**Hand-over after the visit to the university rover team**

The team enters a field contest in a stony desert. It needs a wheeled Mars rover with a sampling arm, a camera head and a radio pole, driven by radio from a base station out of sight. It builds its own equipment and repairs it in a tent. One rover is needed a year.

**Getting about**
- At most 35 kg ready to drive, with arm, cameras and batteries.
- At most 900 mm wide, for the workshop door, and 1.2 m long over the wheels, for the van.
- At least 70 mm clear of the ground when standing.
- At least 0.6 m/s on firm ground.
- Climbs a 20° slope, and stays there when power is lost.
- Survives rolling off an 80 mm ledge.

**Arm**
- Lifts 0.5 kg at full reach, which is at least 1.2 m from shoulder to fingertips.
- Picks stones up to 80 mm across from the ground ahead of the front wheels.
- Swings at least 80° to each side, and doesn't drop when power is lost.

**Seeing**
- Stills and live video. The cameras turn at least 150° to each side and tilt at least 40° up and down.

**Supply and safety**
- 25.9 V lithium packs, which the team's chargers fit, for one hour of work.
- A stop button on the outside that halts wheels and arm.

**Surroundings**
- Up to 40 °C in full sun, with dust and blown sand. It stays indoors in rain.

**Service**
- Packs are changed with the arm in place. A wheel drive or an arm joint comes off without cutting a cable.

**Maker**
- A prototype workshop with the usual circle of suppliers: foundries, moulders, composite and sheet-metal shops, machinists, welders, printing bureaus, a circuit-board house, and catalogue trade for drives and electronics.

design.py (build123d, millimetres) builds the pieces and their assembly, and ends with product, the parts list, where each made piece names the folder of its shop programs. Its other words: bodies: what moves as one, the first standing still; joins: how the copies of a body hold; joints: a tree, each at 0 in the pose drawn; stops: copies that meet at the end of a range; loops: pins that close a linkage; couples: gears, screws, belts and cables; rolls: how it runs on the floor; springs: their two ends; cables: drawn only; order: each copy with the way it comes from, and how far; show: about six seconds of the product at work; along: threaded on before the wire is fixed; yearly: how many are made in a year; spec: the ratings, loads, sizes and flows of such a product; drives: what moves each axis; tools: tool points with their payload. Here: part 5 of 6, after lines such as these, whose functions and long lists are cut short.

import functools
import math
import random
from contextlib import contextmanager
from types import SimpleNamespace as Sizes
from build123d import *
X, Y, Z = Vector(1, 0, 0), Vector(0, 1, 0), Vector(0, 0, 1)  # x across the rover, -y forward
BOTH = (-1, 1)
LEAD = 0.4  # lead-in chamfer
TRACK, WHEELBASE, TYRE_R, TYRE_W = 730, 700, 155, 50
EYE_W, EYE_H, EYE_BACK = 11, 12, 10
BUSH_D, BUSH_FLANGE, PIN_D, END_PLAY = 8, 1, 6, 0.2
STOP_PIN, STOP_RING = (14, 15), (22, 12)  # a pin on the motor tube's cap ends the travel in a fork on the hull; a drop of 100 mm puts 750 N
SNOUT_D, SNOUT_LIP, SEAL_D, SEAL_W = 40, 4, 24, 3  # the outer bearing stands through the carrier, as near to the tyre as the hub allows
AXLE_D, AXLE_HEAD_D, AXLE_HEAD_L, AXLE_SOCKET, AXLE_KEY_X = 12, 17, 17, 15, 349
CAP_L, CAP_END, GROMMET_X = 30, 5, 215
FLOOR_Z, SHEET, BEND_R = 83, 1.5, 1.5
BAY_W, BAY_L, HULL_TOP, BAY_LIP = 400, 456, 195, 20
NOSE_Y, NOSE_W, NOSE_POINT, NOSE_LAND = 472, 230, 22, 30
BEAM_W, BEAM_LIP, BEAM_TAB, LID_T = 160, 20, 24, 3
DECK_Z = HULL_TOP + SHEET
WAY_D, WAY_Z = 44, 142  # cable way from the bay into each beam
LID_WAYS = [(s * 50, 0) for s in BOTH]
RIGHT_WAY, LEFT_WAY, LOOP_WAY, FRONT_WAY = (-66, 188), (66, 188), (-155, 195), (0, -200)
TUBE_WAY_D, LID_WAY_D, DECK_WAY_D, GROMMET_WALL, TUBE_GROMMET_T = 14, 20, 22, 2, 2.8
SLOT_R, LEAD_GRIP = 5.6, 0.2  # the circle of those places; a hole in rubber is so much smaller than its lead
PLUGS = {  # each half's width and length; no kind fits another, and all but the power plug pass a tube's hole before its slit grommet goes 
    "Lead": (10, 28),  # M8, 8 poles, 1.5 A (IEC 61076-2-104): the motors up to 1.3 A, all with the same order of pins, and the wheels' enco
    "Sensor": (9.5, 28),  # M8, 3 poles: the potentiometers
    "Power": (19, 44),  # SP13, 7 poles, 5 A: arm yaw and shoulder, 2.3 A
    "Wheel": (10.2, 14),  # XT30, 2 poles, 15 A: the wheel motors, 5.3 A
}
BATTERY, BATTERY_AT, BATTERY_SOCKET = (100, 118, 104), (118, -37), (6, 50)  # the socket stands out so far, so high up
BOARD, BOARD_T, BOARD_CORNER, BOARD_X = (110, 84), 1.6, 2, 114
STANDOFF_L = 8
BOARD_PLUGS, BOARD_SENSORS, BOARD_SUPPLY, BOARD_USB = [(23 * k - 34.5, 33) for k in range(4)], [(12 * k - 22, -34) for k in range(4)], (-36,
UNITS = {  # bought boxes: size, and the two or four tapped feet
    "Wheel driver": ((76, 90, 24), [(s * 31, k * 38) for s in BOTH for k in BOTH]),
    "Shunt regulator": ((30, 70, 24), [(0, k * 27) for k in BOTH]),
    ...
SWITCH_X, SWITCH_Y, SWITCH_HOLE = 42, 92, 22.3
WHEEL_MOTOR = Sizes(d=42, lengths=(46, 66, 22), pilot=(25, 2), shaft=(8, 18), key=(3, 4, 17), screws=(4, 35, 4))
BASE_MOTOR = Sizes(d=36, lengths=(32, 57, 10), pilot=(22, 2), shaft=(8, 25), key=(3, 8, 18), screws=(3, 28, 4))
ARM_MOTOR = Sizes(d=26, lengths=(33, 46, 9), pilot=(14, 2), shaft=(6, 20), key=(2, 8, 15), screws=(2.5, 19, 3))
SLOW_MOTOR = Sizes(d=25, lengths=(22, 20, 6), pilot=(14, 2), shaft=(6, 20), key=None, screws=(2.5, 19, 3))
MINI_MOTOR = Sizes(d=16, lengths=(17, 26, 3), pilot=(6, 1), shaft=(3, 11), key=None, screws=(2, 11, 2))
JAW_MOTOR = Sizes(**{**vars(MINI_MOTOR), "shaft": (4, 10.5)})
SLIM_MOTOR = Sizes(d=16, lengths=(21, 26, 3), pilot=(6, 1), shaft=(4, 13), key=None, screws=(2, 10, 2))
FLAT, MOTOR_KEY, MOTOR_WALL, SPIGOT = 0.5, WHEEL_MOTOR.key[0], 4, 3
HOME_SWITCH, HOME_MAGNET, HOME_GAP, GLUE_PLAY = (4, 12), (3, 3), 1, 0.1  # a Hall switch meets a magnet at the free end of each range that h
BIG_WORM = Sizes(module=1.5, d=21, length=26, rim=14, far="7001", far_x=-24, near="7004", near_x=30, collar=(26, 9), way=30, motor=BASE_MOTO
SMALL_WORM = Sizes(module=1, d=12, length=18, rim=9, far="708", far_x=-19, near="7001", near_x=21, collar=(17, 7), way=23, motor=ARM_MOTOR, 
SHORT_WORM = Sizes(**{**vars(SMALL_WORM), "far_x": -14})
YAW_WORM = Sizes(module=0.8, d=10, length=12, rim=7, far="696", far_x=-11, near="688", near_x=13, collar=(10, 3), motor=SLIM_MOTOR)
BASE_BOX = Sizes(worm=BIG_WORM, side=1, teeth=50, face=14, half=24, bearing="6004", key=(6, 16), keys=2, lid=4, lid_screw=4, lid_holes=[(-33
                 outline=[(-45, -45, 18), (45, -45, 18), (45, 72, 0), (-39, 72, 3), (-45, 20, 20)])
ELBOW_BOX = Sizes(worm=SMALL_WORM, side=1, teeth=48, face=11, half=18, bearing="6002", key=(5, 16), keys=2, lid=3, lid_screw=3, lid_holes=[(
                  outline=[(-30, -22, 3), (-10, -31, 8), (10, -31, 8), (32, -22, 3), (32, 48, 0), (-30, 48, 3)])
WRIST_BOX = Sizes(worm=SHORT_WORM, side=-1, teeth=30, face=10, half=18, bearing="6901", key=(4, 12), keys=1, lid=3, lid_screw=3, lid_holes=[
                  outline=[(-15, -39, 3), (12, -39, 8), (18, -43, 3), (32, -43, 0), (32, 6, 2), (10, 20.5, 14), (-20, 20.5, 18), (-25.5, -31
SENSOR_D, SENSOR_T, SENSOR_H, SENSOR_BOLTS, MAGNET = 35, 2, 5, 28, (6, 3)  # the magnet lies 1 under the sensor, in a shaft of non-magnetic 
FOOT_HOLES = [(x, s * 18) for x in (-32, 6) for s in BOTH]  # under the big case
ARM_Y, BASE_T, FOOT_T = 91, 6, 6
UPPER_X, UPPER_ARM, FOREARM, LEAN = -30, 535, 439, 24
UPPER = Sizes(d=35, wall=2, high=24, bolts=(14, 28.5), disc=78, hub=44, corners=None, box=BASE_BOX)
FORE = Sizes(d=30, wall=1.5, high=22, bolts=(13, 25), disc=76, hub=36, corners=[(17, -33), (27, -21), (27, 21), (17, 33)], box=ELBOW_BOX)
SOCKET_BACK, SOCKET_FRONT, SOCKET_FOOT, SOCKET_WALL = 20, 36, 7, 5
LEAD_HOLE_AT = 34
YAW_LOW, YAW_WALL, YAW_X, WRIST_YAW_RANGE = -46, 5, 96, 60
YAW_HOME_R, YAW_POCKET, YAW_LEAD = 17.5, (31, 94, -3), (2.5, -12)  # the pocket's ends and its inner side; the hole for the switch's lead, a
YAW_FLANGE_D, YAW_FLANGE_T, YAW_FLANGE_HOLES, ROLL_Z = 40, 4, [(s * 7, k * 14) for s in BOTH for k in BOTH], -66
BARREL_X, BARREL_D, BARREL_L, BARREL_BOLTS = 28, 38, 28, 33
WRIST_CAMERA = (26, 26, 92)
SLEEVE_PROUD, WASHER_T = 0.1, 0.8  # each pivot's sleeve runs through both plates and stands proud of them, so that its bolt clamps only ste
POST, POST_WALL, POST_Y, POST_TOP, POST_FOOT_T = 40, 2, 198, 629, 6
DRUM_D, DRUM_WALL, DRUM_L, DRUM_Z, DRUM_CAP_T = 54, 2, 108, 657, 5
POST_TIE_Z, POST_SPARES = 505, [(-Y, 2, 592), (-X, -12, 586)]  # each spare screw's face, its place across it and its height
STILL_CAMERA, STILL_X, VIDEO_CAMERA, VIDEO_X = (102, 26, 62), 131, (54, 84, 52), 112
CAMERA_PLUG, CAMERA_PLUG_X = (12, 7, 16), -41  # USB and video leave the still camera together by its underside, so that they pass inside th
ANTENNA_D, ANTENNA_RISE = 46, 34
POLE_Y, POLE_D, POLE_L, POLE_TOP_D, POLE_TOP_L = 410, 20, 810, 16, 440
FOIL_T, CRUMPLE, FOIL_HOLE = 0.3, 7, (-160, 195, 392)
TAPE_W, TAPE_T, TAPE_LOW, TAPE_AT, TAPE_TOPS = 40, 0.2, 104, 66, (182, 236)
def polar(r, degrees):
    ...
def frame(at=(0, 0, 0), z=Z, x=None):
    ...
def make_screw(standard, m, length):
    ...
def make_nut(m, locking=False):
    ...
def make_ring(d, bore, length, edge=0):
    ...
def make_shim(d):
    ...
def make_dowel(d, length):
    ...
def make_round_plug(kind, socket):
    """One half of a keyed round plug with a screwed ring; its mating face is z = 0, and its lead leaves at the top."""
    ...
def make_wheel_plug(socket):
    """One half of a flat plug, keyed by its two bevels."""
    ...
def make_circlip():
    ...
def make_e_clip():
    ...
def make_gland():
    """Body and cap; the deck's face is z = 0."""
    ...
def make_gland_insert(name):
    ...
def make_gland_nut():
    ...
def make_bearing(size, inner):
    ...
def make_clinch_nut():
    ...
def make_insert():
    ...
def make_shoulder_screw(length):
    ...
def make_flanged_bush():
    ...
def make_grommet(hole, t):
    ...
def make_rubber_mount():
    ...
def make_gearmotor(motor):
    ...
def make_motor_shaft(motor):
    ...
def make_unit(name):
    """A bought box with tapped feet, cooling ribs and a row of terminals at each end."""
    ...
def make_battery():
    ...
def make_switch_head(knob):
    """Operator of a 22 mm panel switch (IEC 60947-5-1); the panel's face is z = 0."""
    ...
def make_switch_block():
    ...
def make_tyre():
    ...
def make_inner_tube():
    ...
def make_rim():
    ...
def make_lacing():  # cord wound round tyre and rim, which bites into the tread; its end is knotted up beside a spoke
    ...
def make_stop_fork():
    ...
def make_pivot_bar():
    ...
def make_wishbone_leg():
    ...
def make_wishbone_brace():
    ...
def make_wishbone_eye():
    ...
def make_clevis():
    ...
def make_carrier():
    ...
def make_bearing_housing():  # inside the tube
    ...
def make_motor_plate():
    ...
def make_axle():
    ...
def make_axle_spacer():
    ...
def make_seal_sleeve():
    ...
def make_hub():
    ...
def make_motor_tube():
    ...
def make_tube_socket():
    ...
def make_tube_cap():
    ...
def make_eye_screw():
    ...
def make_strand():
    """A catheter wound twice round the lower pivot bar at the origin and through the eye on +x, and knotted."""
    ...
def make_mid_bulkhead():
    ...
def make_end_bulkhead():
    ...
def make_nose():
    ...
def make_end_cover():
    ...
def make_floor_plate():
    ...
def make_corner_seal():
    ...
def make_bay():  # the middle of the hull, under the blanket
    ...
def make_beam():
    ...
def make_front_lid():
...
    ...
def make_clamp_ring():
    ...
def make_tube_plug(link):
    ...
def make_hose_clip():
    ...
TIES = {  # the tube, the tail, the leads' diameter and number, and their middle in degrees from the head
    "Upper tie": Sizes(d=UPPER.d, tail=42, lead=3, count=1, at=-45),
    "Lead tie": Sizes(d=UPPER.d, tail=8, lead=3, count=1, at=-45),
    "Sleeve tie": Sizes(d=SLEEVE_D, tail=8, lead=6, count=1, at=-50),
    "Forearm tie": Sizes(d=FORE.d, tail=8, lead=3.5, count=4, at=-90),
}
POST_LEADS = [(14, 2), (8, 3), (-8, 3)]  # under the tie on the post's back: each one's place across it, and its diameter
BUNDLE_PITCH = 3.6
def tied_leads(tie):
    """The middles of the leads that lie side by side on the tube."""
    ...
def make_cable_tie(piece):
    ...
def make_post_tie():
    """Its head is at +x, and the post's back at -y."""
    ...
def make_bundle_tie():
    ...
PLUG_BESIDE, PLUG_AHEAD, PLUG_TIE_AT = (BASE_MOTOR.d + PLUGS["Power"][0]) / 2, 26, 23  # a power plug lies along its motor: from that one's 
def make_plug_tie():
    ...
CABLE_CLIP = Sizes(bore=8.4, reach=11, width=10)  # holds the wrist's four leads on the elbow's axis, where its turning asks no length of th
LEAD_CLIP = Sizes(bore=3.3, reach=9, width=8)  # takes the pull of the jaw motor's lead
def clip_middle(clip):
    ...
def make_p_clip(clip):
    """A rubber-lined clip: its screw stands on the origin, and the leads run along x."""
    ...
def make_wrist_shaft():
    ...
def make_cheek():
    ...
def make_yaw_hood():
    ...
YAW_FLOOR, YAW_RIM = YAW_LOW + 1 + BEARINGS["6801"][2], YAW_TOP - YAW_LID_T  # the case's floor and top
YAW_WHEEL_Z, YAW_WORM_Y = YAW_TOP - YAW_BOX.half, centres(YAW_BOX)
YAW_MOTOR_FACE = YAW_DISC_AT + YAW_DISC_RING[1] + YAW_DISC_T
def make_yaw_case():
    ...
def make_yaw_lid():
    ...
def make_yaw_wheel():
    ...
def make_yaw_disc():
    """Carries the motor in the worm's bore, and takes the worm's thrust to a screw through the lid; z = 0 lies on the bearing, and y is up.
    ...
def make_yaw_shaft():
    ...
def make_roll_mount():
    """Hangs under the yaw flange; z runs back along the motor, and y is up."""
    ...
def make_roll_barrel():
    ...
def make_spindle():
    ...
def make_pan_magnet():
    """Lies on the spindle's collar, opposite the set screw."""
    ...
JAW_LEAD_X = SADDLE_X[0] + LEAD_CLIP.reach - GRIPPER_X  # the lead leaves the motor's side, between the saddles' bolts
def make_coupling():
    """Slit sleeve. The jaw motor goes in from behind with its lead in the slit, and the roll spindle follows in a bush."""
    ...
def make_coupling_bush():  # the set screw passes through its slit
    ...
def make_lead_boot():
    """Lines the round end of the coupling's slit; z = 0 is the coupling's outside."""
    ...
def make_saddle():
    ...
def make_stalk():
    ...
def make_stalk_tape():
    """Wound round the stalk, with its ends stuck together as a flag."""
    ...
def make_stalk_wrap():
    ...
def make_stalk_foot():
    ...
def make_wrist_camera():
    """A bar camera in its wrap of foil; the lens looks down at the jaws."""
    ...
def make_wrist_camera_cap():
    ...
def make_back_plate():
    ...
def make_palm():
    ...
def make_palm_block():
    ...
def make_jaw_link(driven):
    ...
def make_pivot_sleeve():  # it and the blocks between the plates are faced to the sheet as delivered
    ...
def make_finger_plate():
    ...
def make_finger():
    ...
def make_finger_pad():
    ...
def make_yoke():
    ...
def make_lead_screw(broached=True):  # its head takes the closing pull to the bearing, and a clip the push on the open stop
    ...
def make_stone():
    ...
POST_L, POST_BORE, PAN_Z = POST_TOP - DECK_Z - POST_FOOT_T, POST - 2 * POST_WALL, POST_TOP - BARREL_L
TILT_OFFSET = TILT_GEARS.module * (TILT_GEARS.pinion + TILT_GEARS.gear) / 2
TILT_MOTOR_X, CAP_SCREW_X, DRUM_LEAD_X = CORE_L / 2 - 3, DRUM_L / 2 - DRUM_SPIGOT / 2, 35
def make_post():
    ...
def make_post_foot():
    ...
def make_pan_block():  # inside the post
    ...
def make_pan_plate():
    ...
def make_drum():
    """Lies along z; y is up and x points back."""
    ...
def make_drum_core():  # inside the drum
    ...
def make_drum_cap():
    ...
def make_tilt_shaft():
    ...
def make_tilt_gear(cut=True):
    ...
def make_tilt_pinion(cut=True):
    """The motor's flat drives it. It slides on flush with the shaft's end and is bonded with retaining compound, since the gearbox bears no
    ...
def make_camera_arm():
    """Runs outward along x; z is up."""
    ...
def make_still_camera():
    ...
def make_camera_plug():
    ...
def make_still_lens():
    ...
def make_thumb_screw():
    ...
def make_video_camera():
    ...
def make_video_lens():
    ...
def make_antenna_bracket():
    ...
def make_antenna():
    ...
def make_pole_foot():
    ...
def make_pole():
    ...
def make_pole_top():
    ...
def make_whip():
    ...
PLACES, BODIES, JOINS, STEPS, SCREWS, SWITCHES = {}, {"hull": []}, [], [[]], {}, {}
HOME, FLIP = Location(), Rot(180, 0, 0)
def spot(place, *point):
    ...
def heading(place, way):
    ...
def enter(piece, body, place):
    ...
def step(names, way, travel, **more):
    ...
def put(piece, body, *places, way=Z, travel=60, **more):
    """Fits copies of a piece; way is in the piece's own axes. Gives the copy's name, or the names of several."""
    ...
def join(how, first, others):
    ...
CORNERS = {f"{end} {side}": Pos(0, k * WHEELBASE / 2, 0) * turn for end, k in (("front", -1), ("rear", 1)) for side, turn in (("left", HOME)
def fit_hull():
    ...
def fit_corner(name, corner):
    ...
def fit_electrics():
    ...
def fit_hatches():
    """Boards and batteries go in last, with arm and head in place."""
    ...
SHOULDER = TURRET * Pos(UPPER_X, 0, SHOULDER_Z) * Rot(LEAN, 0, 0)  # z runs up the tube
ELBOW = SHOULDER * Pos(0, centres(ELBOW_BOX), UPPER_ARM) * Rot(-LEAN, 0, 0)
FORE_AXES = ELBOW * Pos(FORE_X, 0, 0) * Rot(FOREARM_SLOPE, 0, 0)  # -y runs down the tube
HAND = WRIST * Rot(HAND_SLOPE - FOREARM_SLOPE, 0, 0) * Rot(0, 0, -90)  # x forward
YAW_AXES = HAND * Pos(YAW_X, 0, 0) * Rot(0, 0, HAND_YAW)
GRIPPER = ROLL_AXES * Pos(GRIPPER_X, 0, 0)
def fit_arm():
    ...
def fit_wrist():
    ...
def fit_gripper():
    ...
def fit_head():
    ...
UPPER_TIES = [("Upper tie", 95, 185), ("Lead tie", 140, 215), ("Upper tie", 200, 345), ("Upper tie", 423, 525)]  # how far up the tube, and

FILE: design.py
SLEEVE_TIE, FOREARM_TIE = SHOULDER * Pos(0, 0, 468) * Rot(0, 0, 90), FORE_AXES * frame((0, -140, 0), Y, -Z) * Rot(0, 0, 45)
BUNDLE = [(4, 28, 422), (20, -27, 466), (40, -32, 560), (60, -33, 646), (74, -34, 740), (82, -66, 786), (84, -44, 830), (78, -30, 868)]  # the wrist's leads, from the shoulder to the elbow


def fit_dressing():
    ties = [(piece, "upper arm", "Upper tube-1", SHOULDER * Pos(0, 0, z) * Rot(0, 0, turn)) for piece, z, turn in UPPER_TIES]
    for piece, body, tube, place in [*ties, ("Sleeve tie", "upper arm", "Elbow sleeve-1", SLEEVE_TIE), ("Forearm tie", "forearm", "Forearm tube-1", FOREARM_TIE),
                                     ("Post tie", "hull", "Post-1", Pos(0, POST_Y, POST_TIE_Z) * Rot(0, 0, 180))]:
        join("tie", tube, put(piece, body, place, in_place="tied"))
    low, high = (Vector(corner) for corner in BUNDLE[3:5])
    put("Bundle tie", "upper arm", frame((low + high) / 2, high - low, Y.cross(high - low)), in_place="tied")
    blanket = put("Blanket", "hull", HOME, in_place="wound")  # it is draped round arm and post, and folded back to reach the hatches
    for s, piece in ((1, "Short tape"), (-1, "Long tape")):
        facet = Pos(0, -NOSE_Y - NOSE_POINT, 0) * Rot(0, 0, s * NOSE_ANGLE) * Pos(s * TAPE_AT, -SHEET, 0)
        join("glue", put(piece, "hull", facet, way=-Y, travel=30), ["Nose-1", blanket])


# ---------------------------------------------------------------- supply and signals
#   Two packs of 25.9 V 10 Ah in parallel, each with its protection -> 40 A fuse -> main switch -> contactor -> branch fuses: drive rail, 25.9 V 40 A, back through the return bar (6 mm2 red and black).
#   Branches: 15 A for each wheel driver (2.5 mm2), 5 A for each motor board (0.75 mm2), 5 A for the wrist yaw driver (0.5 mm2).
#   Logic branch: main switch -> 5 A fuse (0.5 mm2) -> the stop button and two converters: 12 V 5 A (radio, transmitter, video switch, video and wrist camera), 5 V 5 A (computer, and by its USB the still camera).
#   The stop button has two contacts. One lies in the lead of the contactor's coil, and cuts the drive rail. The other feeds the enable input of both wheel drivers, and through it their brake outputs.
#   So a stop shuts the bridges and drops the brakes even while the wheels feed the rail downhill. The drivers report it on their serial leads, and the computer also halts all after 0.5 s without a command.
#   A shunt regulator beside each wheel driver holds the rail under 32 V when no pack takes the 40 W that a slope of 20 degrees returns; the boards bear 36 V.
#   Front and rear wheel driver, 2 x 25 A each: wheel motors, limited to 5.3 A, by a red lead of 2 x 0.75 mm2; a black one of six cores serves encoder and brake.
#   Springs apply the wheel brakes. A driver's brake outputs (24 V 0.2 A each) lift them only while it is enabled and drives, so a stop, a blown fuse or a flat pack holds the rover. The arm's five worms lock themselves.
#   Each motor board has a 5 A fuse and four bridges, limited to 2.3, 1.3, 0.28 and 0.45 A. A bridge whose encoder stands still for 0.3 s is switched off. USB keeps the counts alive through a stop.
#   Right board, in that order: shoulder and elbow motors with their potentiometers, camera pan and tilt motors with their home switches.
#   Left board: arm yaw motor with its potentiometer, wrist pitch and roll motors with their home switches, jaw motor (homed on its open stop, so its sensor input is spare).
#   Wrist yaw driver, limited to 0.48 A: wrist yaw motor with its home switch. It hangs on the rear wheel driver's serial bus, whose 5 V keep its count.
#   An arm or head motor's cable has seven cores: motor, encoder, and the signal of its home switch, whose short lead is spliced to it at the motor.
#   Computer: USB to each motor board and to the still camera (5 V, shutter, zoom, stills); a serial lead to each wheel driver, the radio and the video switch; coaxial lead from the positioning antenna.
#   Video switch: a lead with 12 V to the video and the wrist camera, one for the signal alone to the still camera, and one to the transmitter. Radio and transmitter reach the whip by coaxial leads.
#   The ranges are the computer's: it reads the potentiometers, and at each start runs the other axes to their home switches, wrist pitch first and upward, and the pan toward the front from the side that its switch shows.
#   Each motor and sensor outside the hull has a short lead with a keyed plug, so that a drive or limb comes off without the harness. Glands, ties and clips take the pull of the leads that move.
#   The leads of the still and the wrist camera have a spare loop under the blanket, which the ends of the pan and of the arm's yaw draw out
CABLES = []
RED_LEAD, BLACK_LEAD, WHITE_LEAD = "#8c1f24 plastic", "black rubber", "#d9d4d0 plastic"
RUN_Z, WAY_Y = 168, BAY_L / 2
FIVE_VOLTS, TWELVE_VOLTS = 1, 2  # the converters


def parted(kind, side, along=None):
    return Sizes(kind=kind, side=side, along=along)


def cable(d, finish, *route):
    """A route is corners, with a body's name before those that it carries; the corners are rounded as widely as they allow.
    Where it is parted between two corners, a plug of that kind lies midway or so far along, and comes in from that side."""
    body, corners = "hull", []
    for k, item in enumerate(route):
        if isinstance(item, str):
            body = item
        elif isinstance(item, Sizes):
            a, b, length = corners[-1][1], Vector(*route[k + 1]), PLUGS[item.kind][1]
            place = frame(a + (b - a).normalized() * (item.along or (b - a).length / 2), b - a)
            step([enter(f"{item.kind} plug", body, place), enter(f"{item.kind} socket", body, place * FLIP)], list(item.side), 12)
            cable(d, finish, *route[:k], spot(place, 0, 0, -length))
            cable(d, finish, body, spot(place, 0, 0, length), *route[k + 1:])
            return
        else:
            corners.append((body, Vector(*item)))
    through = []
    for k, ((first, a), (second, b)) in enumerate(zip(corners, corners[1:])):
        way, length, ends = (b - a).normalized(), (b - a).length, (k == 0, k == len(corners) - 2)
        free = 60 if first != "hull" or second != "hull" or a.Z > DECK_Z + 100 else 5 * d
        cuts = [0 if end else min(free, length / (1 if any(ends) else 2)) for end in ends]
        points = [(first, a + way * cuts[0]), (second, b - way * cuts[1])]
        for carrier, point in points[:1] if sum(cuts) > length - 0.1 else points:
            through.append([carrier, [round(v, 2) for v in point], [round(v, 4) for v in way]])
    CABLES.append({"d": d, "finish": finish, "through": through})


def terminal(unit, copy, number, end, z):
    """Up from a box's terminal to the height z; end is -1 at its front and 1 at its rear."""
    (w, l, h), place = UNITS[unit][0], PLACES[unit][copy - 1]
    x, y, foot = spot(place)
    x, y = x + 10 * (number - (int((w - 8) / 10) + 1) / 2), y + end * (l - 9) / 2
    return [(x, y, foot + h - 6), (x, y, z)]


def plug(board, at, z=RUN_Z):
    x, y, top = spot(PLACES["Motor board"][board - 1], *at, BOARD_T)
    return [(x, y, top), (x, y, z)]


def lane(x, z):
    """Rearward through the bay between the batteries, so that no cable lies over them."""
    return [(x, y, z) for y in (-108, 135)]


def aft(board, at, number):
    """From a board's plug along one of the lanes beside its rail."""
    x, z = (46 + 6 * (number % 3)) * BOTH[board - 1], 168 - 6 * (number // 3)
    return [*plug(board, at, z), *lane(x, z)]


def beside(way, slot, *heights):
    """One of six places round the middle of a grommet or gland."""
    x, y = polar(SLOT_R, 60 * slot)
    return [(way[0] + x, way[1] + y, z) for z in heights]


def through_wall(end, slot, into_beam=True):
    """One of twelve places in the way between bay and beam."""
    x, z = polar(15, 30 * slot)
    return [(x, end * y, WAY_Z + z) for y in (WAY_Y - 24, WAY_Y + 28)][::1 if into_beam else -1]


def on(place, *points):
    return [spot(place, *point) for point in points]


def back(route):
    return route[::-1]


def tied(place, middle, reach):
    """Straight through a tie or clip, toward its +z."""
    return on(place, (*middle, -reach), (*middle, reach))

def wire_supply():
    for seat, z in zip(PLACES["Battery"], (0, 6)):
        for y, finish, unit in ((6, RED_LEAD, "Fuse block"), (-6, BLACK_LEAD, "Return bar")):
            x, middle, high = spot(seat, -BATTERY[0] / 2 - BATTERY_SOCKET[0], 0, BATTERY_SOCKET[1])
            inward = math.copysign(30 + y, x)
            cable(5, finish, (x, middle + y, high), (inward, middle + y, high), (inward, 30, high + 6 + z), *back(terminal(unit, 1, 1, -1, high + 10 + z)))
    under = lambda x, dx: [(x + dx, WHEELBASE / 2 + SWITCH_Y, z) for z in (128, HULL_TOP - 36)]
    cable(5, RED_LEAD, *terminal("Fuse block", 1, 1, 1, 150), (-50, 175, 152), *through_wall(1, 3), *under(SWITCH_X, -6))
    cable(5, RED_LEAD, *terminal("Contactor", 1, 1, 1, 172), *through_wall(1, 2), *under(SWITCH_X, 6))
    cable(4, BLACK_LEAD, *terminal("Contactor", 1, 2, 1, 171), *through_wall(1, 4), *under(-SWITCH_X, 0))
    cable(3, RED_LEAD, *terminal("Fuse block", 1, 2, -1, 168), (-104, 160, 166), *through_wall(1, 5), *under(-SWITCH_X, -9))
    cable(3, RED_LEAD, *back(under(-SWITCH_X, 5)), *back(terminal("Wheel driver", 2, 3, 1, 124)))
    cable(3, RED_LEAD, *back(under(-SWITCH_X, 10)), *through_wall(1, 8, False), (-4, 150, 140), (-4, -108, 142), *through_wall(-1, 0), *back(terminal("Wheel driver", 1, 5, 1, 136)))
    for driver, number, end in ((1, 1, 1), (2, 6, -1)):
        cable(4, BLACK_LEAD, *terminal("Wheel driver", driver, number, end, 120), *back(terminal("Shunt regulator", driver, driver, end, 120)))
    cable(5, RED_LEAD, *terminal("Contactor", 1, 3, 1, 170), (0, 146, 152), *back(terminal("Branch fuses", 1, 1, 1, 152)))
    cable(5, BLACK_LEAD, *terminal("Return bar", 1, 2, 1, 144), (10, 160, 144), (85, 160, 144), *back(terminal("Branch fuses", 1, 2, 1, 144)))
    cable(4, RED_LEAD, *terminal("Branch fuses", 1, 3, 1, 148), (110, 172, 148), *through_wall(1, 1), *back(terminal("Wheel driver", 2, 2, -1, 140)))
    cable(4, BLACK_LEAD, *terminal("Return bar", 1, 1, 1, 136), *through_wall(1, 7), *back(terminal("Wheel driver", 2, 3, -1, 132)))
    cable(4, RED_LEAD, *terminal("Branch fuses", 1, 1, -1, 146), (48, 48, 146), (48, -108, 146), *through_wall(-1, 11), *back(terminal("Wheel driver", 1, 2, 1, 140)))
    cable(4, BLACK_LEAD, *terminal("Return bar", 1, 2, -1, 136), (-12, 20, 136), *through_wall(-1, 6), *back(terminal("Wheel driver", 1, 3, 1, 132)))
    for board, number, x in ((1, 2, 46), (2, 3, 53)):
        cable(5, BLACK_LEAD, *terminal("Branch fuses", 1, number, -1, 152), (x, 42, 152), (x, -112, 152), *back(plug(board, BOARD_SUPPLY, 142)))
    cable(4, BLACK_LEAD, *terminal("Branch fuses", 1, 4, -1, 140), *back(terminal("Wrist yaw driver", 1, 1, -1, 140)))
    cable(3, RED_LEAD, *terminal("Contactor", 1, 1, 1, 162), *back(terminal("Fuse block", 1, 2, 1, 162)))
    cable(3, RED_LEAD, *terminal("Fuse block", 1, 2, -1, 162), *back(terminal("Contactor", 1, 2, -1, 162)))
    cable(3, BLACK_LEAD, *terminal("Contactor", 1, 3, -1, 162), *back(terminal("Return bar", 1, 1, -1, 162)))
    cable(3, RED_LEAD, *terminal("Fuse block", 1, 2, -1, 140), (-95, 54, 140), (-20, 54, 134), *back(terminal("Converter", TWELVE_VOLTS, 1, -1, 134)))
    cable(3, BLACK_LEAD, *terminal("Return bar", 1, 2, 1, 132), *back(terminal("Converter", TWELVE_VOLTS, 2, -1, 132)))
    cable(4, BLACK_LEAD, *terminal("Converter", TWELVE_VOLTS, 3, -1, 134), (0, 20, 134), (0, -100, 134), *back(terminal("Converter", FIVE_VOLTS, 3, 1, 134)))
    cable(4, BLACK_LEAD, *terminal("Converter", FIVE_VOLTS, 1, 1, 158), *beside(FRONT_WAY, 0, 158, 262), *back(terminal("Computer", 1, 8, 1, 262)))
    cable(4, BLACK_LEAD, *terminal("Converter", TWELVE_VOLTS, 3, 1, 150), (16, 45, 156), (16, -108, 156), *beside(FRONT_WAY, 1, 156, 228), (72, -225, 228), (72, -340, 240), *back(terminal("Data radio", 1, 9, 1, 244)))
    cable(4, BLACK_LEAD, *terminal("Converter", TWELVE_VOLTS, 2, 1, 140), *back(terminal("Video switch", 1, 3, 1, 140)))
    cable(4, BLACK_LEAD, *terminal("Converter", TWELVE_VOLTS, 1, 1, 146), *through_wall(1, 0), *beside((LID_WAYS[1][0], WHEELBASE / 2), 4, 150, 242), *back(terminal("Video transmitter", 1, 7, 1, 242)))


def wire_wheels():
    for (name, corner), number in zip(CORNERS.items(), (5, 1, 5, 1)):
        driver, out, way = 1 + name.startswith("rear"), math.copysign(1, spot(corner)[1]), LID_WAYS[1][0] + 4
        toward = -out * heading(corner, Y)[1]  # the corner's y that points to the bay
        for s, kind, finish in ((1, "Wheel", RED_LEAD), (-1, "Lead", BLACK_LEAD)):
            y, gap, far = 2 * s * toward, TYRE_R + 25, (104 + 6 * s) * toward
            tube = on(corner, (156, y, TYRE_R + 21), (166, y, gap), (GROMMET_X - 34, y, gap - 1), (GROMMET_X, y, gap - 2), (GROMMET_X, y, 212), (GROMMET_X - 36, y + 6 * toward, 210), (146 + 3 * s, y + 20 * toward, 208))
            cable(4, finish, f"{name} carrier", *tube, "hull", *on(corner, (143 + 5 * s, far, 232), (101 - 6 * s, far, 232)), parted(kind, Z), *on(corner, (101 - 6 * s, y, 232), (way, y, 232), (way, y, 150)),
                  *back(terminal("Wheel driver", driver, number + (s < 0), out, 130)))


def wire_signals():
    cable(3, BLACK_LEAD, *plug(1, BOARD_USB, 150), *beside(FRONT_WAY, 3, 150, 262), *back(terminal("Computer", 1, 4, 1, 262)))
    cable(3, BLACK_LEAD, *plug(2, BOARD_USB, 146), *beside(FRONT_WAY, 5, 146, 262), *back(terminal("Computer", 1, 7, 1, 262)))
    cable(3, BLACK_LEAD, *terminal("Wheel driver", 1, 4, 1, 128), (2, -270, 128), *beside(FRONT_WAY, 4, 128, 262), *back(terminal("Computer", 1, 5, 1, 262)))
    cable(3, BLACK_LEAD, *terminal("Wheel driver", 2, 4, -1, 128), *through_wall(1, 10, False), *back(lane(-6, RUN_Z)), *beside(FRONT_WAY, 2, RUN_Z, 262), *back(terminal("Computer", 1, 6, 1, 262)))
    cable(3, BLACK_LEAD, *terminal("Wheel driver", 2, 5, -1, 126), *through_wall(1, 11, False), *back(terminal("Wrist yaw driver", 1, 3, 1, 136)))
    cable(3, BLACK_LEAD, *terminal("Computer", 1, 5, -1, 258), *back(terminal("Data radio", 1, 5, 1, 258)))
    cable(3, BLACK_LEAD, *terminal("Video switch", 1, 1, -1, 134), (-12, -150, 150), *lane(-12, RUN_Z), *through_wall(1, 6), *beside((LID_WAYS[0][0], WHEELBASE / 2), 5, 150, 242), *back(terminal("Video transmitter", 1, 2, 1, 242)))
    front_way = LID_WAYS[0][0], -WHEELBASE / 2
    cable(3, BLACK_LEAD, *terminal("Video switch", 1, 2, -1, 140), *through_wall(-1, 10), (-30, -300, 150), *beside(front_way, 1, 150, 257), *back(terminal("Computer", 1, 3, -1, 257)))
    whip = spot(PLACES["Whip antenna"][0])[2]
    cable(3, BLACK_LEAD, *terminal("Video transmitter", 1, 6, 1, 236), *beside((LID_WAYS[1][0], WHEELBASE / 2), 3, 236, 172), (0, POLE_Y, 172), (0, POLE_Y, whip - 24))
    cable(5, BLACK_LEAD, *terminal("Data radio", 1, 6, 1, 250), *beside((LID_WAYS[1][0], -WHEELBASE / 2), 2, 250, 150), *through_wall(-1, 1, False), *lane(10, 150), (*LEFT_WAY, 160), (*LEFT_WAY, 252),
          (70, 267, 216), (70, 345, 205), (48, POLE_Y - 8, 208), (22, POLE_Y + 8, 262), (10, POLE_Y + 9, 560), (26, POLE_Y, 700), (42, POLE_Y - 8, 790), (18, POLE_Y - 8, 900),
          (24, POLE_Y - 6, 1060), (13, POLE_Y, 1200), (13, POLE_Y, whip - 40), (22, POLE_Y, whip - 4), (7, POLE_Y, whip + 12))


def switch_lead(joint, out):
    """From the back of a home switch, and straight on."""
    return on(SWITCHES[joint], (0, 0, HOME_SWITCH[1]), (0, 0, HOME_SWITCH[1] + out))


def wire_arm():
    upper, fore = UPPER_TUBE_L - SOCKET_BACK - UPPER_LEADS, SOCKET_BACK + FORE_LEADS - FORE_TUBE_L
    base_motor = motor_face(BIG_WORM) + MOTOR_WALL + sum(BASE_MOTOR.lengths)
    yaw_motor, shoulder_motor = (base_motor, ARM_Y - centres(BASE_BOX), DECK_Z + BASE_T + BASE_BOX.half), (SHOULDER_X, ARM_Y - base_motor, SHOULDER_Z - centres(BASE_BOX))

    def to_motor(name, body, tail, *route):
        """By a power plug that is tied to the motor. tail: its +z points to the gearbox, and its -x to the plug."""
        cable(5, BLACK_LEAD, *route, spot(tail, -PLUG_BESIDE, 0, PLUG_AHEAD + 65), parted("Power", Z, 65), *on(tail, (-PLUG_BESIDE, 0, PLUG_AHEAD - 49), (-33, 0, -61), (6, 0, -61), (0, 0, -20), (0, 0, 0)))
        join("tie", put("Plug tie", body, tail * Pos(0, 0, PLUG_AHEAD + PLUG_TIE_AT), in_place="tied"), [name, f"Power socket-{len(PLACES['Power socket'])}"])

    to_motor("Yaw motor-1", "hull", frame(yaw_motor, -X, -Y), *plug(2, BOARD_PLUGS[0]), (58, -90, RUN_Z), (58, 135, RUN_Z), *beside(LEFT_WAY, 0, RUN_Z, 246), (62, 130, 234))
    cable(3, BLACK_LEAD, *plug(2, BOARD_SENSORS[0], 160), (14, -150, 164), (6, -100, RUN_Z), (0, ARM_Y, RUN_Z), (0, ARM_Y, DECK_Z + BASE_T - BASE_BOX.lid - SENSOR_H))
    to_motor("Shoulder motor-1", "turret", frame(shoulder_motor, Y, X), *aft(1, BOARD_PLUGS[0], 2), *beside(RIGHT_WAY, 3, RUN_Z, 248), (-130, 140, 254), "turret", (-96, 37, 290))
    sensor = SHOULDER_X + BASE_BOX.half + BASE_BOX.lid + SENSOR_H
    cable(3, BLACK_LEAD, *aft(1, BOARD_SENSORS[0], 1), *beside(RIGHT_WAY, 4, RUN_Z, 270), (-116, 120, 272), "turret", (-80, -10, 272), parted("Sensor", -Y), (60, -10, 272), (105, 50, 300), (105, ARM_Y, SHOULDER_Z), (sensor, ARM_Y, SHOULDER_Z))
    cable(6, BLACK_LEAD, *plug(1, BOARD_PLUGS[1], 150), (-188, -104, 150), (-188, 135, 150), (*LOOP_WAY, 160), (*LOOP_WAY, 300), (*FOIL_HOLE[:2], 350), (*FOIL_HOLE[:2], 415), (-232, 202, 462), (-276, 202, 531), (-276, 183, 596), (-246, 135, 682),
          "upper arm", (-192, 71, 740), (-133, 2, 771), *on(SHOULDER, (-5, 65, 451), (-2, 61, 508)), *back(tied(SLEEVE_TIE, *tied_leads(TIES["Sleeve tie"]), 15)), parted("Lead", Y, 39),
          *on(SHOULDER, (51, 61, upper - 5), (0, 62, upper - 17), (0, -6, upper + 5), (0, 0, upper + LEAD_HOLE_AT - 4)))
    ring = -ELBOW_BOX.half - ELBOW_BOX.lid - SENSOR_H
    cable(4, BLACK_LEAD, *aft(1, BOARD_SENSORS[1], 0), *beside(RIGHT_WAY, 2, RUN_Z, 250), (-76, 200, 280), parted("Sensor", -X), (-72, 196, 380), (-45, 212, 480), (-70, 255, 600), (-138, 250, 715),
          "upper arm", (-125, 127, 754), (-107, 84, 785), (-99, 29, 842), (-88, -19, 868), *on(ELBOW, (ring - 30, 20, 8), (ring - 22, 0, 0), (ring, 0, 0)))

    def over_elbow(slot, k, plug_line=()):
        """From the deck up the arm's left side to the elbow's axis, through the clip there, and by a plug beside the forearm under its tie. k is a lead's place in the bundle."""
        x, (u, v) = BUNDLE_PITCH * (1.5 - k), polar(2.45, (45, 135, -135, -45)[k])
        middle, plug_ends = Vector(clip_middle(CABLE_CLIP)) + (u, v), on(FORE_AXES, *plug_line)
        return [*beside(LEFT_WAY, slot, RUN_Z, 330), (46 + x, 168, 420), (24 + x, 80, 428), "upper arm", *[(a + x, b, c) for a, b, c in BUNDLE],
                "forearm", *on(PLACES["Cable clip"][0], (46, middle.X, middle.Y), (-14, middle.X, middle.Y)), *plug_ends[:1], *[parted("Lead", -Z if k > 2 else X)] * bool(plug_line), *plug_ends[1:],
                *back(tied(FOREARM_TIE, tied_leads(TIES["Forearm tie"])[k], 12))]

    to_pitch = on(FORE_AXES, (0, fore + 12, -50), (0, fore + 1, -1), (0, fore - LEAD_HOLE_AT, 0))
    cable(3.5, BLACK_LEAD, *aft(2, BOARD_PLUGS[1], 3), *over_elbow(3, 0), spot(FORE_AXES, 22, -172, -14), parted("Lead", X), spot(FORE_AXES, 22, -246, -42), *to_pitch)
    cable(2, BLACK_LEAD, "hand", *switch_lead("wrist pitch", 14), spot(HAND, -10, 50, -6), "forearm", *on(FORE_AXES, (40, 40 - FOREARM, -30), (14, fore - 30, -56)), *to_pitch)
    under_forearm = lambda k: [(18 + k, -218, 687), (22 + k, -248, 652), (34 + k, -283, 612), (36 + k, -312, 575)]
    to_roll = on(YAW_AXES, (-52, 0, ROLL_Z), (BARREL_X - MOTOR_WALL - sum(SLOW_MOTOR.lengths), 0, ROLL_Z))
    cable(3.5, RED_LEAD, *aft(2, BOARD_PLUGS[2], 0), *over_elbow(4, 1, ((39, -34, -12), (28, -112, -13))), *under_forearm(4), (20, -345, 530), (-5, -406, 470), (-5, -421, 436), "yoke", (-3, -425, 388), (14, -468, 389), *to_roll)
    cable(2, RED_LEAD, "yoke", *switch_lead("wrist roll", 14), spot(YAW_AXES, -29, 0, ROLL_Z - 33), *to_roll)
    high = spot(GRIPPER.inverse() * PLACES["Lead clip"][0], 0, *clip_middle(LEAD_CLIP))[2]
    cable(3.5, BLACK_LEAD, *aft(2, BOARD_PLUGS[3], 1), *over_elbow(5, 2, ((38, -34, -24), (24, -112, -25))), *under_forearm(0), (22, -325, 545), (-7, -346, 492), (-10, -376, 442), (12, -418, 424), "gripper", (4, -425, 388), (0, -453, 356), (8, -480, 400), (12, -505, 446),
          *on(GRIPPER, (-80, -30, 26), *[(JAW_LEAD_X, y, z) for y, z in ((-18, high), (12, high), (12 + high, high), (12 + high, 0), (12, 0), (JAW_MOTOR.d / 2 - 0.5, 0))]))
    to_yaw = on(HAND, (-6, YAW_WORM_Y, YAW_WHEEL_Z), (YAW_X - YAW_MOTOR_FACE - sum(SLIM_MOTOR.lengths), YAW_WORM_Y, YAW_WHEEL_Z))
    cable(3.5, WHITE_LEAD, *terminal("Wrist yaw driver", 1, 2, 1, 150), *over_elbow(2, 3, ((27, -34, -28), (13, -112, -27))), *under_forearm(-4), (35, -335, 520), "hand", spot(HAND, -34, 10, -58), *to_yaw)
    cable(2, WHITE_LEAD, "hand", *switch_lead("wrist yaw", 9), *on(HAND, (60, YAW_LEAD[1], YAW_RIM - 2), (44, YAW_LEAD[1], YAW_WHEEL_Z), (4, YAW_LEAD[1], YAW_WHEEL_Z), (-10, 0, YAW_WHEEL_Z - 8)), *to_yaw)
    camera, r = PLACES["Wrist camera"][0], (UPPER.d + TIES["Upper tie"].lead) / 2
    first, second, third, last = (tied(SHOULDER * Pos(0, 0, z) * Rot(0, 0, turn), *tied_leads(TIES[piece]), 6) for piece, z, turn in UPPER_TIES)
    round_tube = lambda *stations: on(SHOULDER, *[(*polar(r + out, angle), z) for z, angle, out in stations])
    cable(3, BLACK_LEAD, *terminal("Video switch", 1, 1, 1, 150), *lane(-40, 162), *beside(RIGHT_WAY, 0, RUN_Z, 255), (-57, 168, 280), (-80, 166, 298), (-145, 168, 300), (-145, 168, 350), (-75, 165, 358), (-80, 130, 400),
          "upper arm", *round_tube((68, 150, 22)), *first, *round_tube((118, 155, 1)), *second,
          *round_tube((158, 205, 2), (170, 240, 2), (182, 272, 2)), *third, *round_tube((224, 335, 3), (244, 380, 3), (266, 425, 3), (300, 480, 8), (370, 505, 24)), *last,
          *on(SHOULDER, (-28, 27, 450), (-43, 8, 444)), (-66, -80, 745), (-85, -200, 672), "forearm", (-88, -368, 595), (-35, -358, 552), (-2, -372, 510), "hand", (-4, -400, 575), (20, -440, 590), (16, -450, 545), (28, -481, 540), (43, -515, 577), (45, -544, 614),
          *on(camera, (-WRIST_CAMERA[0] / 2 - 24, 0, 26), (-WRIST_CAMERA[0] / 2, 0, 26)))


def wire_head():
    cable(4, BLACK_LEAD, *aft(1, BOARD_PLUGS[2], 3), (0, POST_Y, 166), (0, POST_Y, PAN_Z - MOTOR_WALL - sum(SLOW_MOTOR.lengths)))
    switch, antenna_lead, tilt_lead = (tied(Pos(0, POST_Y, POST_TIE_Z), (x, (POST + d) / 2), 24) for x, d in POST_LEADS)
    cable(2, BLACK_LEAD, *aft(1, BOARD_SENSORS[2], 5), *beside(LOOP_WAY, 1, RUN_Z, 250), (-60, 236, 300), (0, POST_Y + 28, 400), *switch, (4, POST_Y + 24, 570), (0, POST_Y + 38, 595), *back(switch_lead("camera pan", 14)))
    encoder = TILT_MOTOR_X - sum(MINI_MOTOR.lengths) + MINI_MOTOR.lengths[2] / 2, POST_Y, DRUM_Z + TILT_OFFSET + MINI_MOTOR.d / 2 - 2
    cable(3, BLACK_LEAD, *aft(1, BOARD_PLUGS[3], 4), *beside(RIGHT_WAY, 5, RUN_Z, 330), (-30, 232, 440), *tilt_lead, (-60, 270, 600), "head", (-46, 266, 640), parted("Lead", Y), (-40, 252, 730), (*encoder[:2], 730), encoder)
    cable(2, BLACK_LEAD, "head", *switch_lead("camera tilt", 51), (encoder[0] - 7, POST_Y - 12, encoder[2] + 2), (encoder[0], POST_Y - 6, encoder[2] - 6))
    plug_end, video, antenna = (PLACES[piece][0] for piece in ("Camera plug", "Video camera", "Antenna"))
    spare = lambda k: [(-72 - k, 250, 297), (-74 - k, 295, 325), (-72 - k, 272, 368), (-62 - k, 196, 365)]
    to_still = lambda k: [*spare(k), (-42 - k, 215, 480 - k), (-102 - k, 255, 524 - k), (-141 - k, 240, 569 - k), "cameras", (-170 - k, 222, 589 - k), *on(plug_end, (2 - k, 0, -CAMERA_PLUG[2] - 20), (2 - k, 0, -CAMERA_PLUG[2]))]
    cable(2, BLACK_LEAD, *terminal("Video switch", 1, 2, 1, 146), *lane(-34, 162), *beside(RIGHT_WAY, 1, RUN_Z, 260), *to_still(0))
    cable(2.5, BLACK_LEAD, *terminal("Computer", 1, 1, -1, 260), *beside((LID_WAYS[0][0], -WHEELBASE / 2), 5, 260, 156), (-24, -300, 156), *through_wall(-1, 4, False), *lane(-26, 162), *beside(LOOP_WAY, 5, 162, 235), *to_still(4))
    cable(4, BLACK_LEAD, *terminal("Video switch", 1, 3, -1, 146), (40, -150, 160), *lane(40, 162), *beside(LEFT_WAY, 1, RUN_Z, 330), (36, 170, 450), (10, 125, 510), (37, 113, 573), "cameras", (62, 150, 620), (100, 270, 620),
          *on(video, (0, VIDEO_CAMERA[1] / 2 + 36, 16), (0, VIDEO_CAMERA[1] / 2, 16)))
    cable(3, BLACK_LEAD, *terminal("Computer", 1, 9, 1, 268), (*FRONT_WAY, 268), (*FRONT_WAY, 150), *lane(-20, 162), (*RIGHT_WAY, RUN_Z), (*RIGHT_WAY, 300), (-20, 234, 380), *antenna_lead, (20, 280, 600),
          "cameras", (-6, 250, 685), (21, 218, 713), (58, 208, 738), *on(antenna, (-ANTENNA_D / 2, 0, 8)))


def copies(piece, shape):
    return [place * shape for place in PLACES[piece]]


fit_hull()
for corner_name, corner_place in CORNERS.items():
    fit_corner(corner_name, corner_place)
fit_electrics()
fit_arm()
fit_wrist()
fit_gripper()
fit_head()
fit_hatches()
wire_supply()
wire_wheels()
wire_signals()
wire_arm()
wire_head()
fit_dressing()

if __name__ == "__main__":
    assembly = Compound(children=[
        *copies("Bay", make_bay()),  # Bay
        *copies("Mid bulkhead", make_mid_bulkhead()),  # Mid bulkhead
        *copies("End bulkhead", make_end_bulkhead()),  # End bulkhead
        *copies("Beam", make_beam()),  # Beam
        *copies("Nose", make_nose()),  # Nose
        *copies("End cover", make_end_cover()),  # End cover
        *copies("Floor plate", make_floor_plate()),  # Floor plate
        *copies("Corner seal", make_corner_seal()),  # Corner seal
        *copies("Front lid", make_front_lid()),  # Front lid
        *copies("Rear lid", make_rear_lid()),  # Rear lid
        *copies("Deck", make_deck()),  # Deck
        *copies("Rail", make_rail()),  # Rail
        *copies("Hatch", make_hatch()),  # Hatch
        *copies("Battery frame", make_battery_frame()),  # Battery frame
        *copies("Battery pad", make_battery_pad()),  # Battery pad
        *copies("Control tray", make_control_tray()),  # Control tray
        *copies("Power tray", make_power_tray()),  # Power tray
        *copies("Motor board", make_motor_board()),  # Motor board
        *copies("Stop fork", make_stop_fork()),  # Stop fork
        *copies("Pivot bar", make_pivot_bar()),  # Pivot bar
        *copies("Wishbone leg", make_wishbone_leg()),  # Wishbone leg
        *copies("Wishbone brace", make_wishbone_brace()),  # Wishbone brace
        *copies("Wishbone eye", make_wishbone_eye()),  # Wishbone eye
        *copies("Clevis", make_clevis()),  # Clevis
        *copies("Carrier", make_carrier()),  # Carrier
        *copies("Bearing housing", make_bearing_housing()),  # Bearing housing
        *copies("Motor plate", make_motor_plate()),  # Motor plate
        *copies("Axle", make_axle()),  # Axle
        *copies("Axle spacer", make_axle_spacer()),  # Axle spacer
        *copies("Seal sleeve", make_seal_sleeve()),  # Seal sleeve
        *copies("Hub", make_hub()),  # Hub
        *copies("Motor tube", make_motor_tube()),  # Motor tube
        *copies("Tube socket", make_tube_socket()),  # Tube socket
        *copies("Tube cap", make_tube_cap()),  # Tube cap
        *copies("Base case", make_worm_case(BASE_BOX, FOOT_HOLES)),  # Base case
        *copies("Yaw base", make_yaw_base()),  # Yaw base
        *copies("Shoulder cover", make_worm_cover(BASE_BOX)),  # Shoulder cover
        *copies("Motor flange", make_motor_flange()),  # Motor flange
        *copies("Base worm", make_worm(BIG_WORM)),  # Base worm
        *copies("Base wheel", make_worm_wheel(BASE_BOX)),  # Base wheel
        *copies("Base shaft", make_output_shaft(BASE_BOX)),  # Base shaft
        *copies("Base plate", make_output_plate(UPPER)),  # Base plate
        *copies("End washer 20", make_end_washer(UPPER)),  # End washer 20
        *copies("Shoulder foot", make_shoulder_foot()),  # Shoulder foot
        *copies("Shoulder clamp", make_tube_clamp(UPPER)),  # Shoulder clamp
        *copies("Upper tube", make_upper_tube()),  # Upper tube
        *copies("Clamp ring", make_clamp_ring()),  # Clamp ring
        *copies("Elbow sleeve", make_elbow_sleeve()),  # Elbow sleeve
        *copies("Elbow case", make_worm_case(ELBOW_BOX)),  # Elbow case
        *copies("Elbow cover", make_worm_cover(ELBOW_BOX)),  # Elbow cover
        *copies("Elbow worm", make_worm(SMALL_WORM)),  # Elbow worm
        *copies("Elbow wheel", make_elbow_wheel()),  # Elbow wheel
        *copies("Tolerance ring", make_tolerance_ring()),  # Tolerance ring
        *copies("Elbow shaft", make_output_shaft(ELBOW_BOX)),  # Elbow shaft
        *copies("Elbow plate", make_output_plate(FORE)),  # Elbow plate
        *copies("End washer 15", make_end_washer(FORE)),  # End washer 15
        *copies("Forearm clamp", make_tube_clamp(FORE)),  # Forearm clamp
        *copies("Forearm tube", make_forearm_tube()),  # Forearm tube
        *copies("Wrist sleeve", make_wrist_sleeve()),  # Wrist sleeve
        *copies("Wrist case", make_worm_case(WRIST_BOX)),  # Wrist case
        *copies("Wrist cover", make_worm_cover(WRIST_BOX, sensor=False)),  # Wrist cover
        *copies("Wrist worm", make_worm(SHORT_WORM)),  # Wrist worm
        *copies("Wrist wheel", make_worm_wheel(WRIST_BOX)),  # Wrist wheel
        *copies("Wrist shaft", make_wrist_shaft()),  # Wrist shaft
        *copies("Cheek", make_cheek()),  # Cheek
        *copies("Yaw hood", make_yaw_hood()),  # Yaw hood
        *copies("Yaw case", make_yaw_case()),  # Yaw case
        *copies("Yaw lid", make_yaw_lid()),  # Yaw lid
        *copies("Yaw worm", make_worm(YAW_WORM)),  # Yaw worm
        *copies("Yaw wheel", make_yaw_wheel()),  # Yaw wheel
        *copies("Yaw disc", make_yaw_disc()),  # Yaw disc
        *copies("Yaw shaft", make_yaw_shaft()),  # Yaw shaft
        *copies("Roll mount", make_roll_mount()),  # Roll mount
        *copies("Roll barrel", make_roll_barrel()),  # Roll barrel
        *copies("Spindle", make_spindle()),  # Spindle
        *copies("Stalk foot", make_stalk_foot()),  # Stalk foot
        *copies("Stalk", make_stalk()),  # Stalk
        *copies("Coupling", make_coupling()),  # Coupling
        *copies("Coupling bush", make_coupling_bush()),  # Coupling bush
        *copies("Saddle", make_saddle()),  # Saddle
        *copies("Lead screw", make_lead_screw()),  # Lead screw
        *copies("Jaw nut", make_yoke()),  # Jaw nut
        *copies("Back plate", make_back_plate()),  # Back plate
        *copies("Palm", make_palm()),  # Palm
        *copies("Palm block", make_palm_block()),  # Palm block
        *copies("Drive link", make_jaw_link(True)),  # Drive link
        *copies("Guide link", make_jaw_link(False)),  # Guide link
        *copies("Pivot sleeve", make_pivot_sleeve()),  # Pivot sleeve
        *copies("Finger plate", make_finger_plate()),  # Finger plate
        *copies("Finger", make_finger()),  # Finger
        *copies("Finger pad", make_finger_pad()),  # Finger pad
        *copies("Post foot", make_post_foot()),  # Post foot
        *copies("Post", make_post()),  # Post
        *copies("Pan block", make_pan_block()),  # Pan block
        *copies("Pan plate", make_pan_plate()),  # Pan plate
        *copies("Drum", make_drum()),  # Drum
        *copies("Drum core", make_drum_core()),  # Drum core
        *copies("Drum cap", make_drum_cap()),  # Drum cap
        *copies("Tilt shaft", make_tilt_shaft()),  # Tilt shaft
        *copies("Tilt gear", make_tilt_gear()),  # Tilt gear
        *copies("Tilt pinion", make_tilt_pinion()),  # Tilt pinion
        *copies("Camera arm", make_camera_arm()),  # Camera arm
        *copies("Antenna bracket", make_antenna_bracket()),  # Antenna bracket
        *copies("Pole foot", make_pole_foot()),  # Pole foot
        *copies("Pole", make_pole()),  # Pole
        *copies("Pole top", make_pole_top()),  # Pole top
        *copies("Wheel rim", make_rim()),  # Wheel rim
        *copies("Inner tube", make_inner_tube()),  # Inner tube
        *copies("Tyre", make_tyre()),  # Tyre
        *copies("Lacing", make_lacing()),  # Lacing
        *copies("Spring strand", make_strand()),  # Spring strand
        *copies("Eye screw", make_eye_screw()),  # Eye screw

        *copies("Stop ring", make_ring(STOP_RING[0], STOP_PIN[0] + 0.1, STOP_RING[1], LEAD)),  # Stop ring
        *copies("Pivot bush", make_flanged_bush()),  # Pivot bush
        *copies("Eye bush", make_ring(BUSH_D, PIN_D + 0.02, EYE_W, 0.2)),  # Eye bush
        *copies("Pivot screw", make_shoulder_screw(8)),  # Pivot screw
        *copies("Clevis screw", make_shoulder_screw(16)),  # Clevis screw
        *copies("Shaft seal", make_ring(SEAL_D, AXLE_HEAD_D, SEAL_W, LEAD)),  # Shaft seal
        *copies("Tube grommet", make_grommet(TUBE_WAY_D, TUBE_GROMMET_T)),  # Tube grommet
        *copies("Lid grommet", make_grommet(LID_WAY_D, LID_T)),  # Lid grommet
        *copies("Deck grommet", make_grommet(DECK_WAY_D, SHEET)),  # Deck grommet
        *copies("Wall grommet", make_grommet(WAY_D, SHEET)),  # Wall grommet
        *copies("Gland", make_gland()),  # Gland
        *copies("Right gland insert", make_gland_insert("Right")),  # Right gland insert
        *copies("Left gland insert", make_gland_insert("Left")),  # Left gland insert
        *copies("Loop gland insert", make_gland_insert("Loop")),  # Loop gland insert
        *copies("Gland nut", make_gland_nut()),  # Gland nut
        *copies("Lead boot", make_lead_boot()),  # Lead boot
        *copies("Battery", make_battery()),  # Battery
        *copies("Rubber mount", make_rubber_mount()),  # Rubber mount
        *copies("Stop button", make_switch_head((40, 14))),  # Stop button
        *copies("Main switch", make_switch_head((24, 14))),  # Main switch
        *copies("Stop button contacts", make_switch_block()),  # Stop button contacts
        *copies("Main switch contacts", make_switch_block()),  # Main switch contacts
        *copies("Wheel driver", make_unit("Wheel driver")),  # Wheel driver
        *copies("Shunt regulator", make_unit("Shunt regulator")),  # Shunt regulator
        *copies("Wrist yaw driver", make_unit("Wrist yaw driver")),  # Wrist yaw driver
        *copies("Computer", make_unit("Computer")),  # Computer
        *copies("Data radio", make_unit("Data radio")),  # Data radio
        *copies("Video transmitter", make_unit("Video transmitter")),  # Video transmitter
        *copies("Video switch", make_unit("Video switch")),  # Video switch
        *copies("Converter", make_unit("Converter")),  # Converter
        *copies("Contactor", make_unit("Contactor")),  # Contactor
        *copies("Fuse block", make_unit("Fuse block")),  # Fuse block
        *copies("Branch fuses", make_unit("Branch fuses")),  # Branch fuses
        *copies("Return bar", make_unit("Return bar")),  # Return bar
        *copies("Wheel motor", make_gearmotor(WHEEL_MOTOR)),  # Wheel motor
        *copies("Wheel motor shaft", make_motor_shaft(WHEEL_MOTOR)),  # Wheel motor shaft
        *copies("Yaw motor", make_gearmotor(BASE_MOTOR)),  # Yaw motor
        *copies("Yaw motor shaft", make_motor_shaft(BASE_MOTOR)),  # Yaw motor shaft
        *copies("Shoulder motor", make_gearmotor(BASE_MOTOR)),  # Shoulder motor
        *copies("Shoulder motor shaft", make_motor_shaft(BASE_MOTOR)),  # Shoulder motor shaft
        *copies("Elbow motor", make_gearmotor(ARM_MOTOR)),  # Elbow motor
        *copies("Elbow motor shaft", make_motor_shaft(ARM_MOTOR)),  # Elbow motor shaft
        *copies("Wrist motor", make_gearmotor(ARM_MOTOR)),  # Wrist motor
        *copies("Wrist motor shaft", make_motor_shaft(ARM_MOTOR)),  # Wrist motor shaft
        *copies("Slow motor", make_gearmotor(SLOW_MOTOR)),  # Slow motor
        *copies("Slow motor shaft", make_motor_shaft(SLOW_MOTOR)),  # Slow motor shaft
        *copies("Jaw motor", make_gearmotor(JAW_MOTOR)),  # Jaw motor
        *copies("Jaw motor shaft", make_motor_shaft(JAW_MOTOR)),  # Jaw motor shaft
        *copies("Tilt motor", make_gearmotor(MINI_MOTOR)),  # Tilt motor
        *copies("Tilt motor shaft", make_motor_shaft(MINI_MOTOR)),  # Tilt motor shaft
        *copies("Wrist yaw motor", make_gearmotor(SLIM_MOTOR)),  # Wrist yaw motor
        *copies("Wrist yaw motor shaft", make_motor_shaft(SLIM_MOTOR)),  # Wrist yaw motor shaft
        *copies("Angle sensor", make_angle_sensor()),  # Angle sensor
        *copies("Sensor magnet", make_ring(MAGNET[0], 0, MAGNET[1])),  # Sensor magnet
        *copies("Home switch", make_ring(HOME_SWITCH[0], 0, HOME_SWITCH[1], 0.3)),  # Home switch
        *copies("Home magnet", make_ring(HOME_MAGNET[0], 0, HOME_MAGNET[1])),  # Home magnet
        *copies("Pan magnet", make_pan_magnet()),  # Pan magnet
        *copies("Lead plug", make_round_plug("Lead", False)),  # Lead plug
        *copies("Lead socket", make_round_plug("Lead", True)),  # Lead socket
        *copies("Sensor plug", make_round_plug("Sensor", False)),  # Sensor plug
        *copies("Sensor socket", make_round_plug("Sensor", True)),  # Sensor socket
        *copies("Power plug", make_round_plug("Power", False)),  # Power plug
        *copies("Power socket", make_round_plug("Power", True)),  # Power socket
        *copies("Wheel plug", make_wheel_plug(False)),  # Wheel plug
        *copies("Wheel socket", make_wheel_plug(True)),  # Wheel socket
        *copies("Camera plug", make_camera_plug()),  # Camera plug
        *copies("Cable clip", make_p_clip(CABLE_CLIP)),  # Cable clip
        *copies("Lead clip", make_p_clip(LEAD_CLIP)),  # Lead clip
        *copies("Hose clip", make_hose_clip()),  # Hose clip
        *copies("Tube plug 35", make_tube_plug(UPPER)),  # Tube plug 35
        *copies("Tube plug 30", make_tube_plug(FORE)),  # Tube plug 30
        *copies("Wrist camera", make_wrist_camera()),  # Wrist camera
        *copies("Wrist camera cap", make_wrist_camera_cap()),  # Wrist camera cap
        *copies("Still camera", make_still_camera()),  # Still camera
        *copies("Still lens", make_still_lens()),  # Still lens
        *copies("Video camera", make_video_camera()),  # Video camera
        *copies("Video lens", make_video_lens()),  # Video lens
        *copies("Thumb screw", make_thumb_screw()),  # Thumb screw
        *copies("Tripod bolt", make_screw("ISO4017", 6.35, 8)),  # Tripod bolt
        *copies("Tripod screw", make_screw("ISO7380", 6.35, 12.7)),  # Tripod screw
        *copies("Antenna", make_antenna()),  # Antenna
        *copies("Whip antenna", make_whip()),  # Whip antenna
        *copies("Upper tie", make_cable_tie("Upper tie")),  # Upper tie
        *copies("Lead tie", make_cable_tie("Lead tie")),  # Lead tie
        *copies("Sleeve tie", make_cable_tie("Sleeve tie")),  # Sleeve tie
        *copies("Forearm tie", make_cable_tie("Forearm tie")),  # Forearm tie
        *copies("Bundle tie", make_bundle_tie()),  # Bundle tie
        *copies("Post tie", make_post_tie()),  # Post tie
        *copies("Plug tie", make_plug_tie()),  # Plug tie
        *copies("Stalk tape", make_stalk_tape()),  # Stalk tape
        *copies("Stalk wrap", make_stalk_wrap()),  # Stalk wrap
        *copies("Blanket", make_blanket()),  # Blanket
        *copies("Short tape", make_tape(TAPE_TOPS[0])),  # Short tape
        *copies("Long tape", make_tape(TAPE_TOPS[1])),  # Long tape
        *copies("Stone", make_stone()),  # Stone
        *copies("Clinch nut M4", make_clinch_nut()),  # Clinch nut M4
        *copies("Standoff M3", make_ring(4.2, 3, STANDOFF_L)),  # Standoff M3
        *copies("Insert M3", make_insert()),  # Insert M3
        *copies("Lock nut M4", make_nut(4, True)),  # Lock nut M4
        *copies("Lock nut M5", make_nut(5, True)),  # Lock nut M5
        *copies("Wide washer M4", make_ring(14, 4.3, 1)),  # Wide washer M4
        *copies("Wide washer M5", make_ring(18, 5.3, 1.2)),  # Wide washer M5
        *copies("Washer M4", make_ring(9, 4.3, WASHER_T)),  # Washer M4
        *copies("Circlip 32", make_circlip()),  # Circlip 32
        *copies("E-clip 5", make_e_clip()),  # E-clip 5
        *copies("Shim 12", make_shim(12)),  # Shim 12
        *copies("Shim 14", make_shim(14)),  # Shim 14
        *copies("Shim 24", make_shim(24)),  # Shim 24
        *copies("Shim 28", make_shim(28)),  # Shim 28
        *copies("Shim 32", make_shim(32)),  # Shim 32
        *copies("Shim 42", make_shim(42)),  # Shim 42
        *copies("Dowel 3x10", make_dowel(3, 10)),  # Dowel 3x10
        *copies("Dowel 4x40", make_dowel(4, 40)),  # Dowel 4x40
        *copies("Dowel 4x45", make_dowel(4, 45)),  # Dowel 4x45
        *copies("Dowel 5x16", make_dowel(5, 16)),  # Dowel 5x16
        *copies("Brass bolt M4", make_screw("ISO4017", 4, 50)),  # Brass bolt M4
        *copies("Brass nut M4", make_nut(4)),  # Brass nut M4
        *copies("Brass washer M4", make_ring(9, 4.3, 0.8)),  # Brass washer M4
        *copies("Bearing 626 inner", make_bearing("626", True)),  # Bearing 626 inner
        *copies("Bearing 626 outer", make_bearing("626", False)),  # Bearing 626 outer
        *copies("Bearing 688 inner", make_bearing("688", True)),  # Bearing 688 inner
        *copies("Bearing 688 outer", make_bearing("688", False)),  # Bearing 688 outer
        *copies("Bearing 696 inner", make_bearing("696", True)),  # Bearing 696 inner
        *copies("Bearing 696 outer", make_bearing("696", False)),  # Bearing 696 outer
        *copies("Bearing 6001 inner", make_bearing("6001", True)),  # Bearing 6001 inner
        *copies("Bearing 6001 outer", make_bearing("6001", False)),  # Bearing 6001 outer
        *copies("Bearing 6002 inner", make_bearing("6002", True)),  # Bearing 6002 inner
        *copies("Bearing 6002 outer", make_bearing("6002", False)),  # Bearing 6002 outer
        *copies("Bearing 6004 inner", make_bearing("6004", True)),  # Bearing 6004 inner
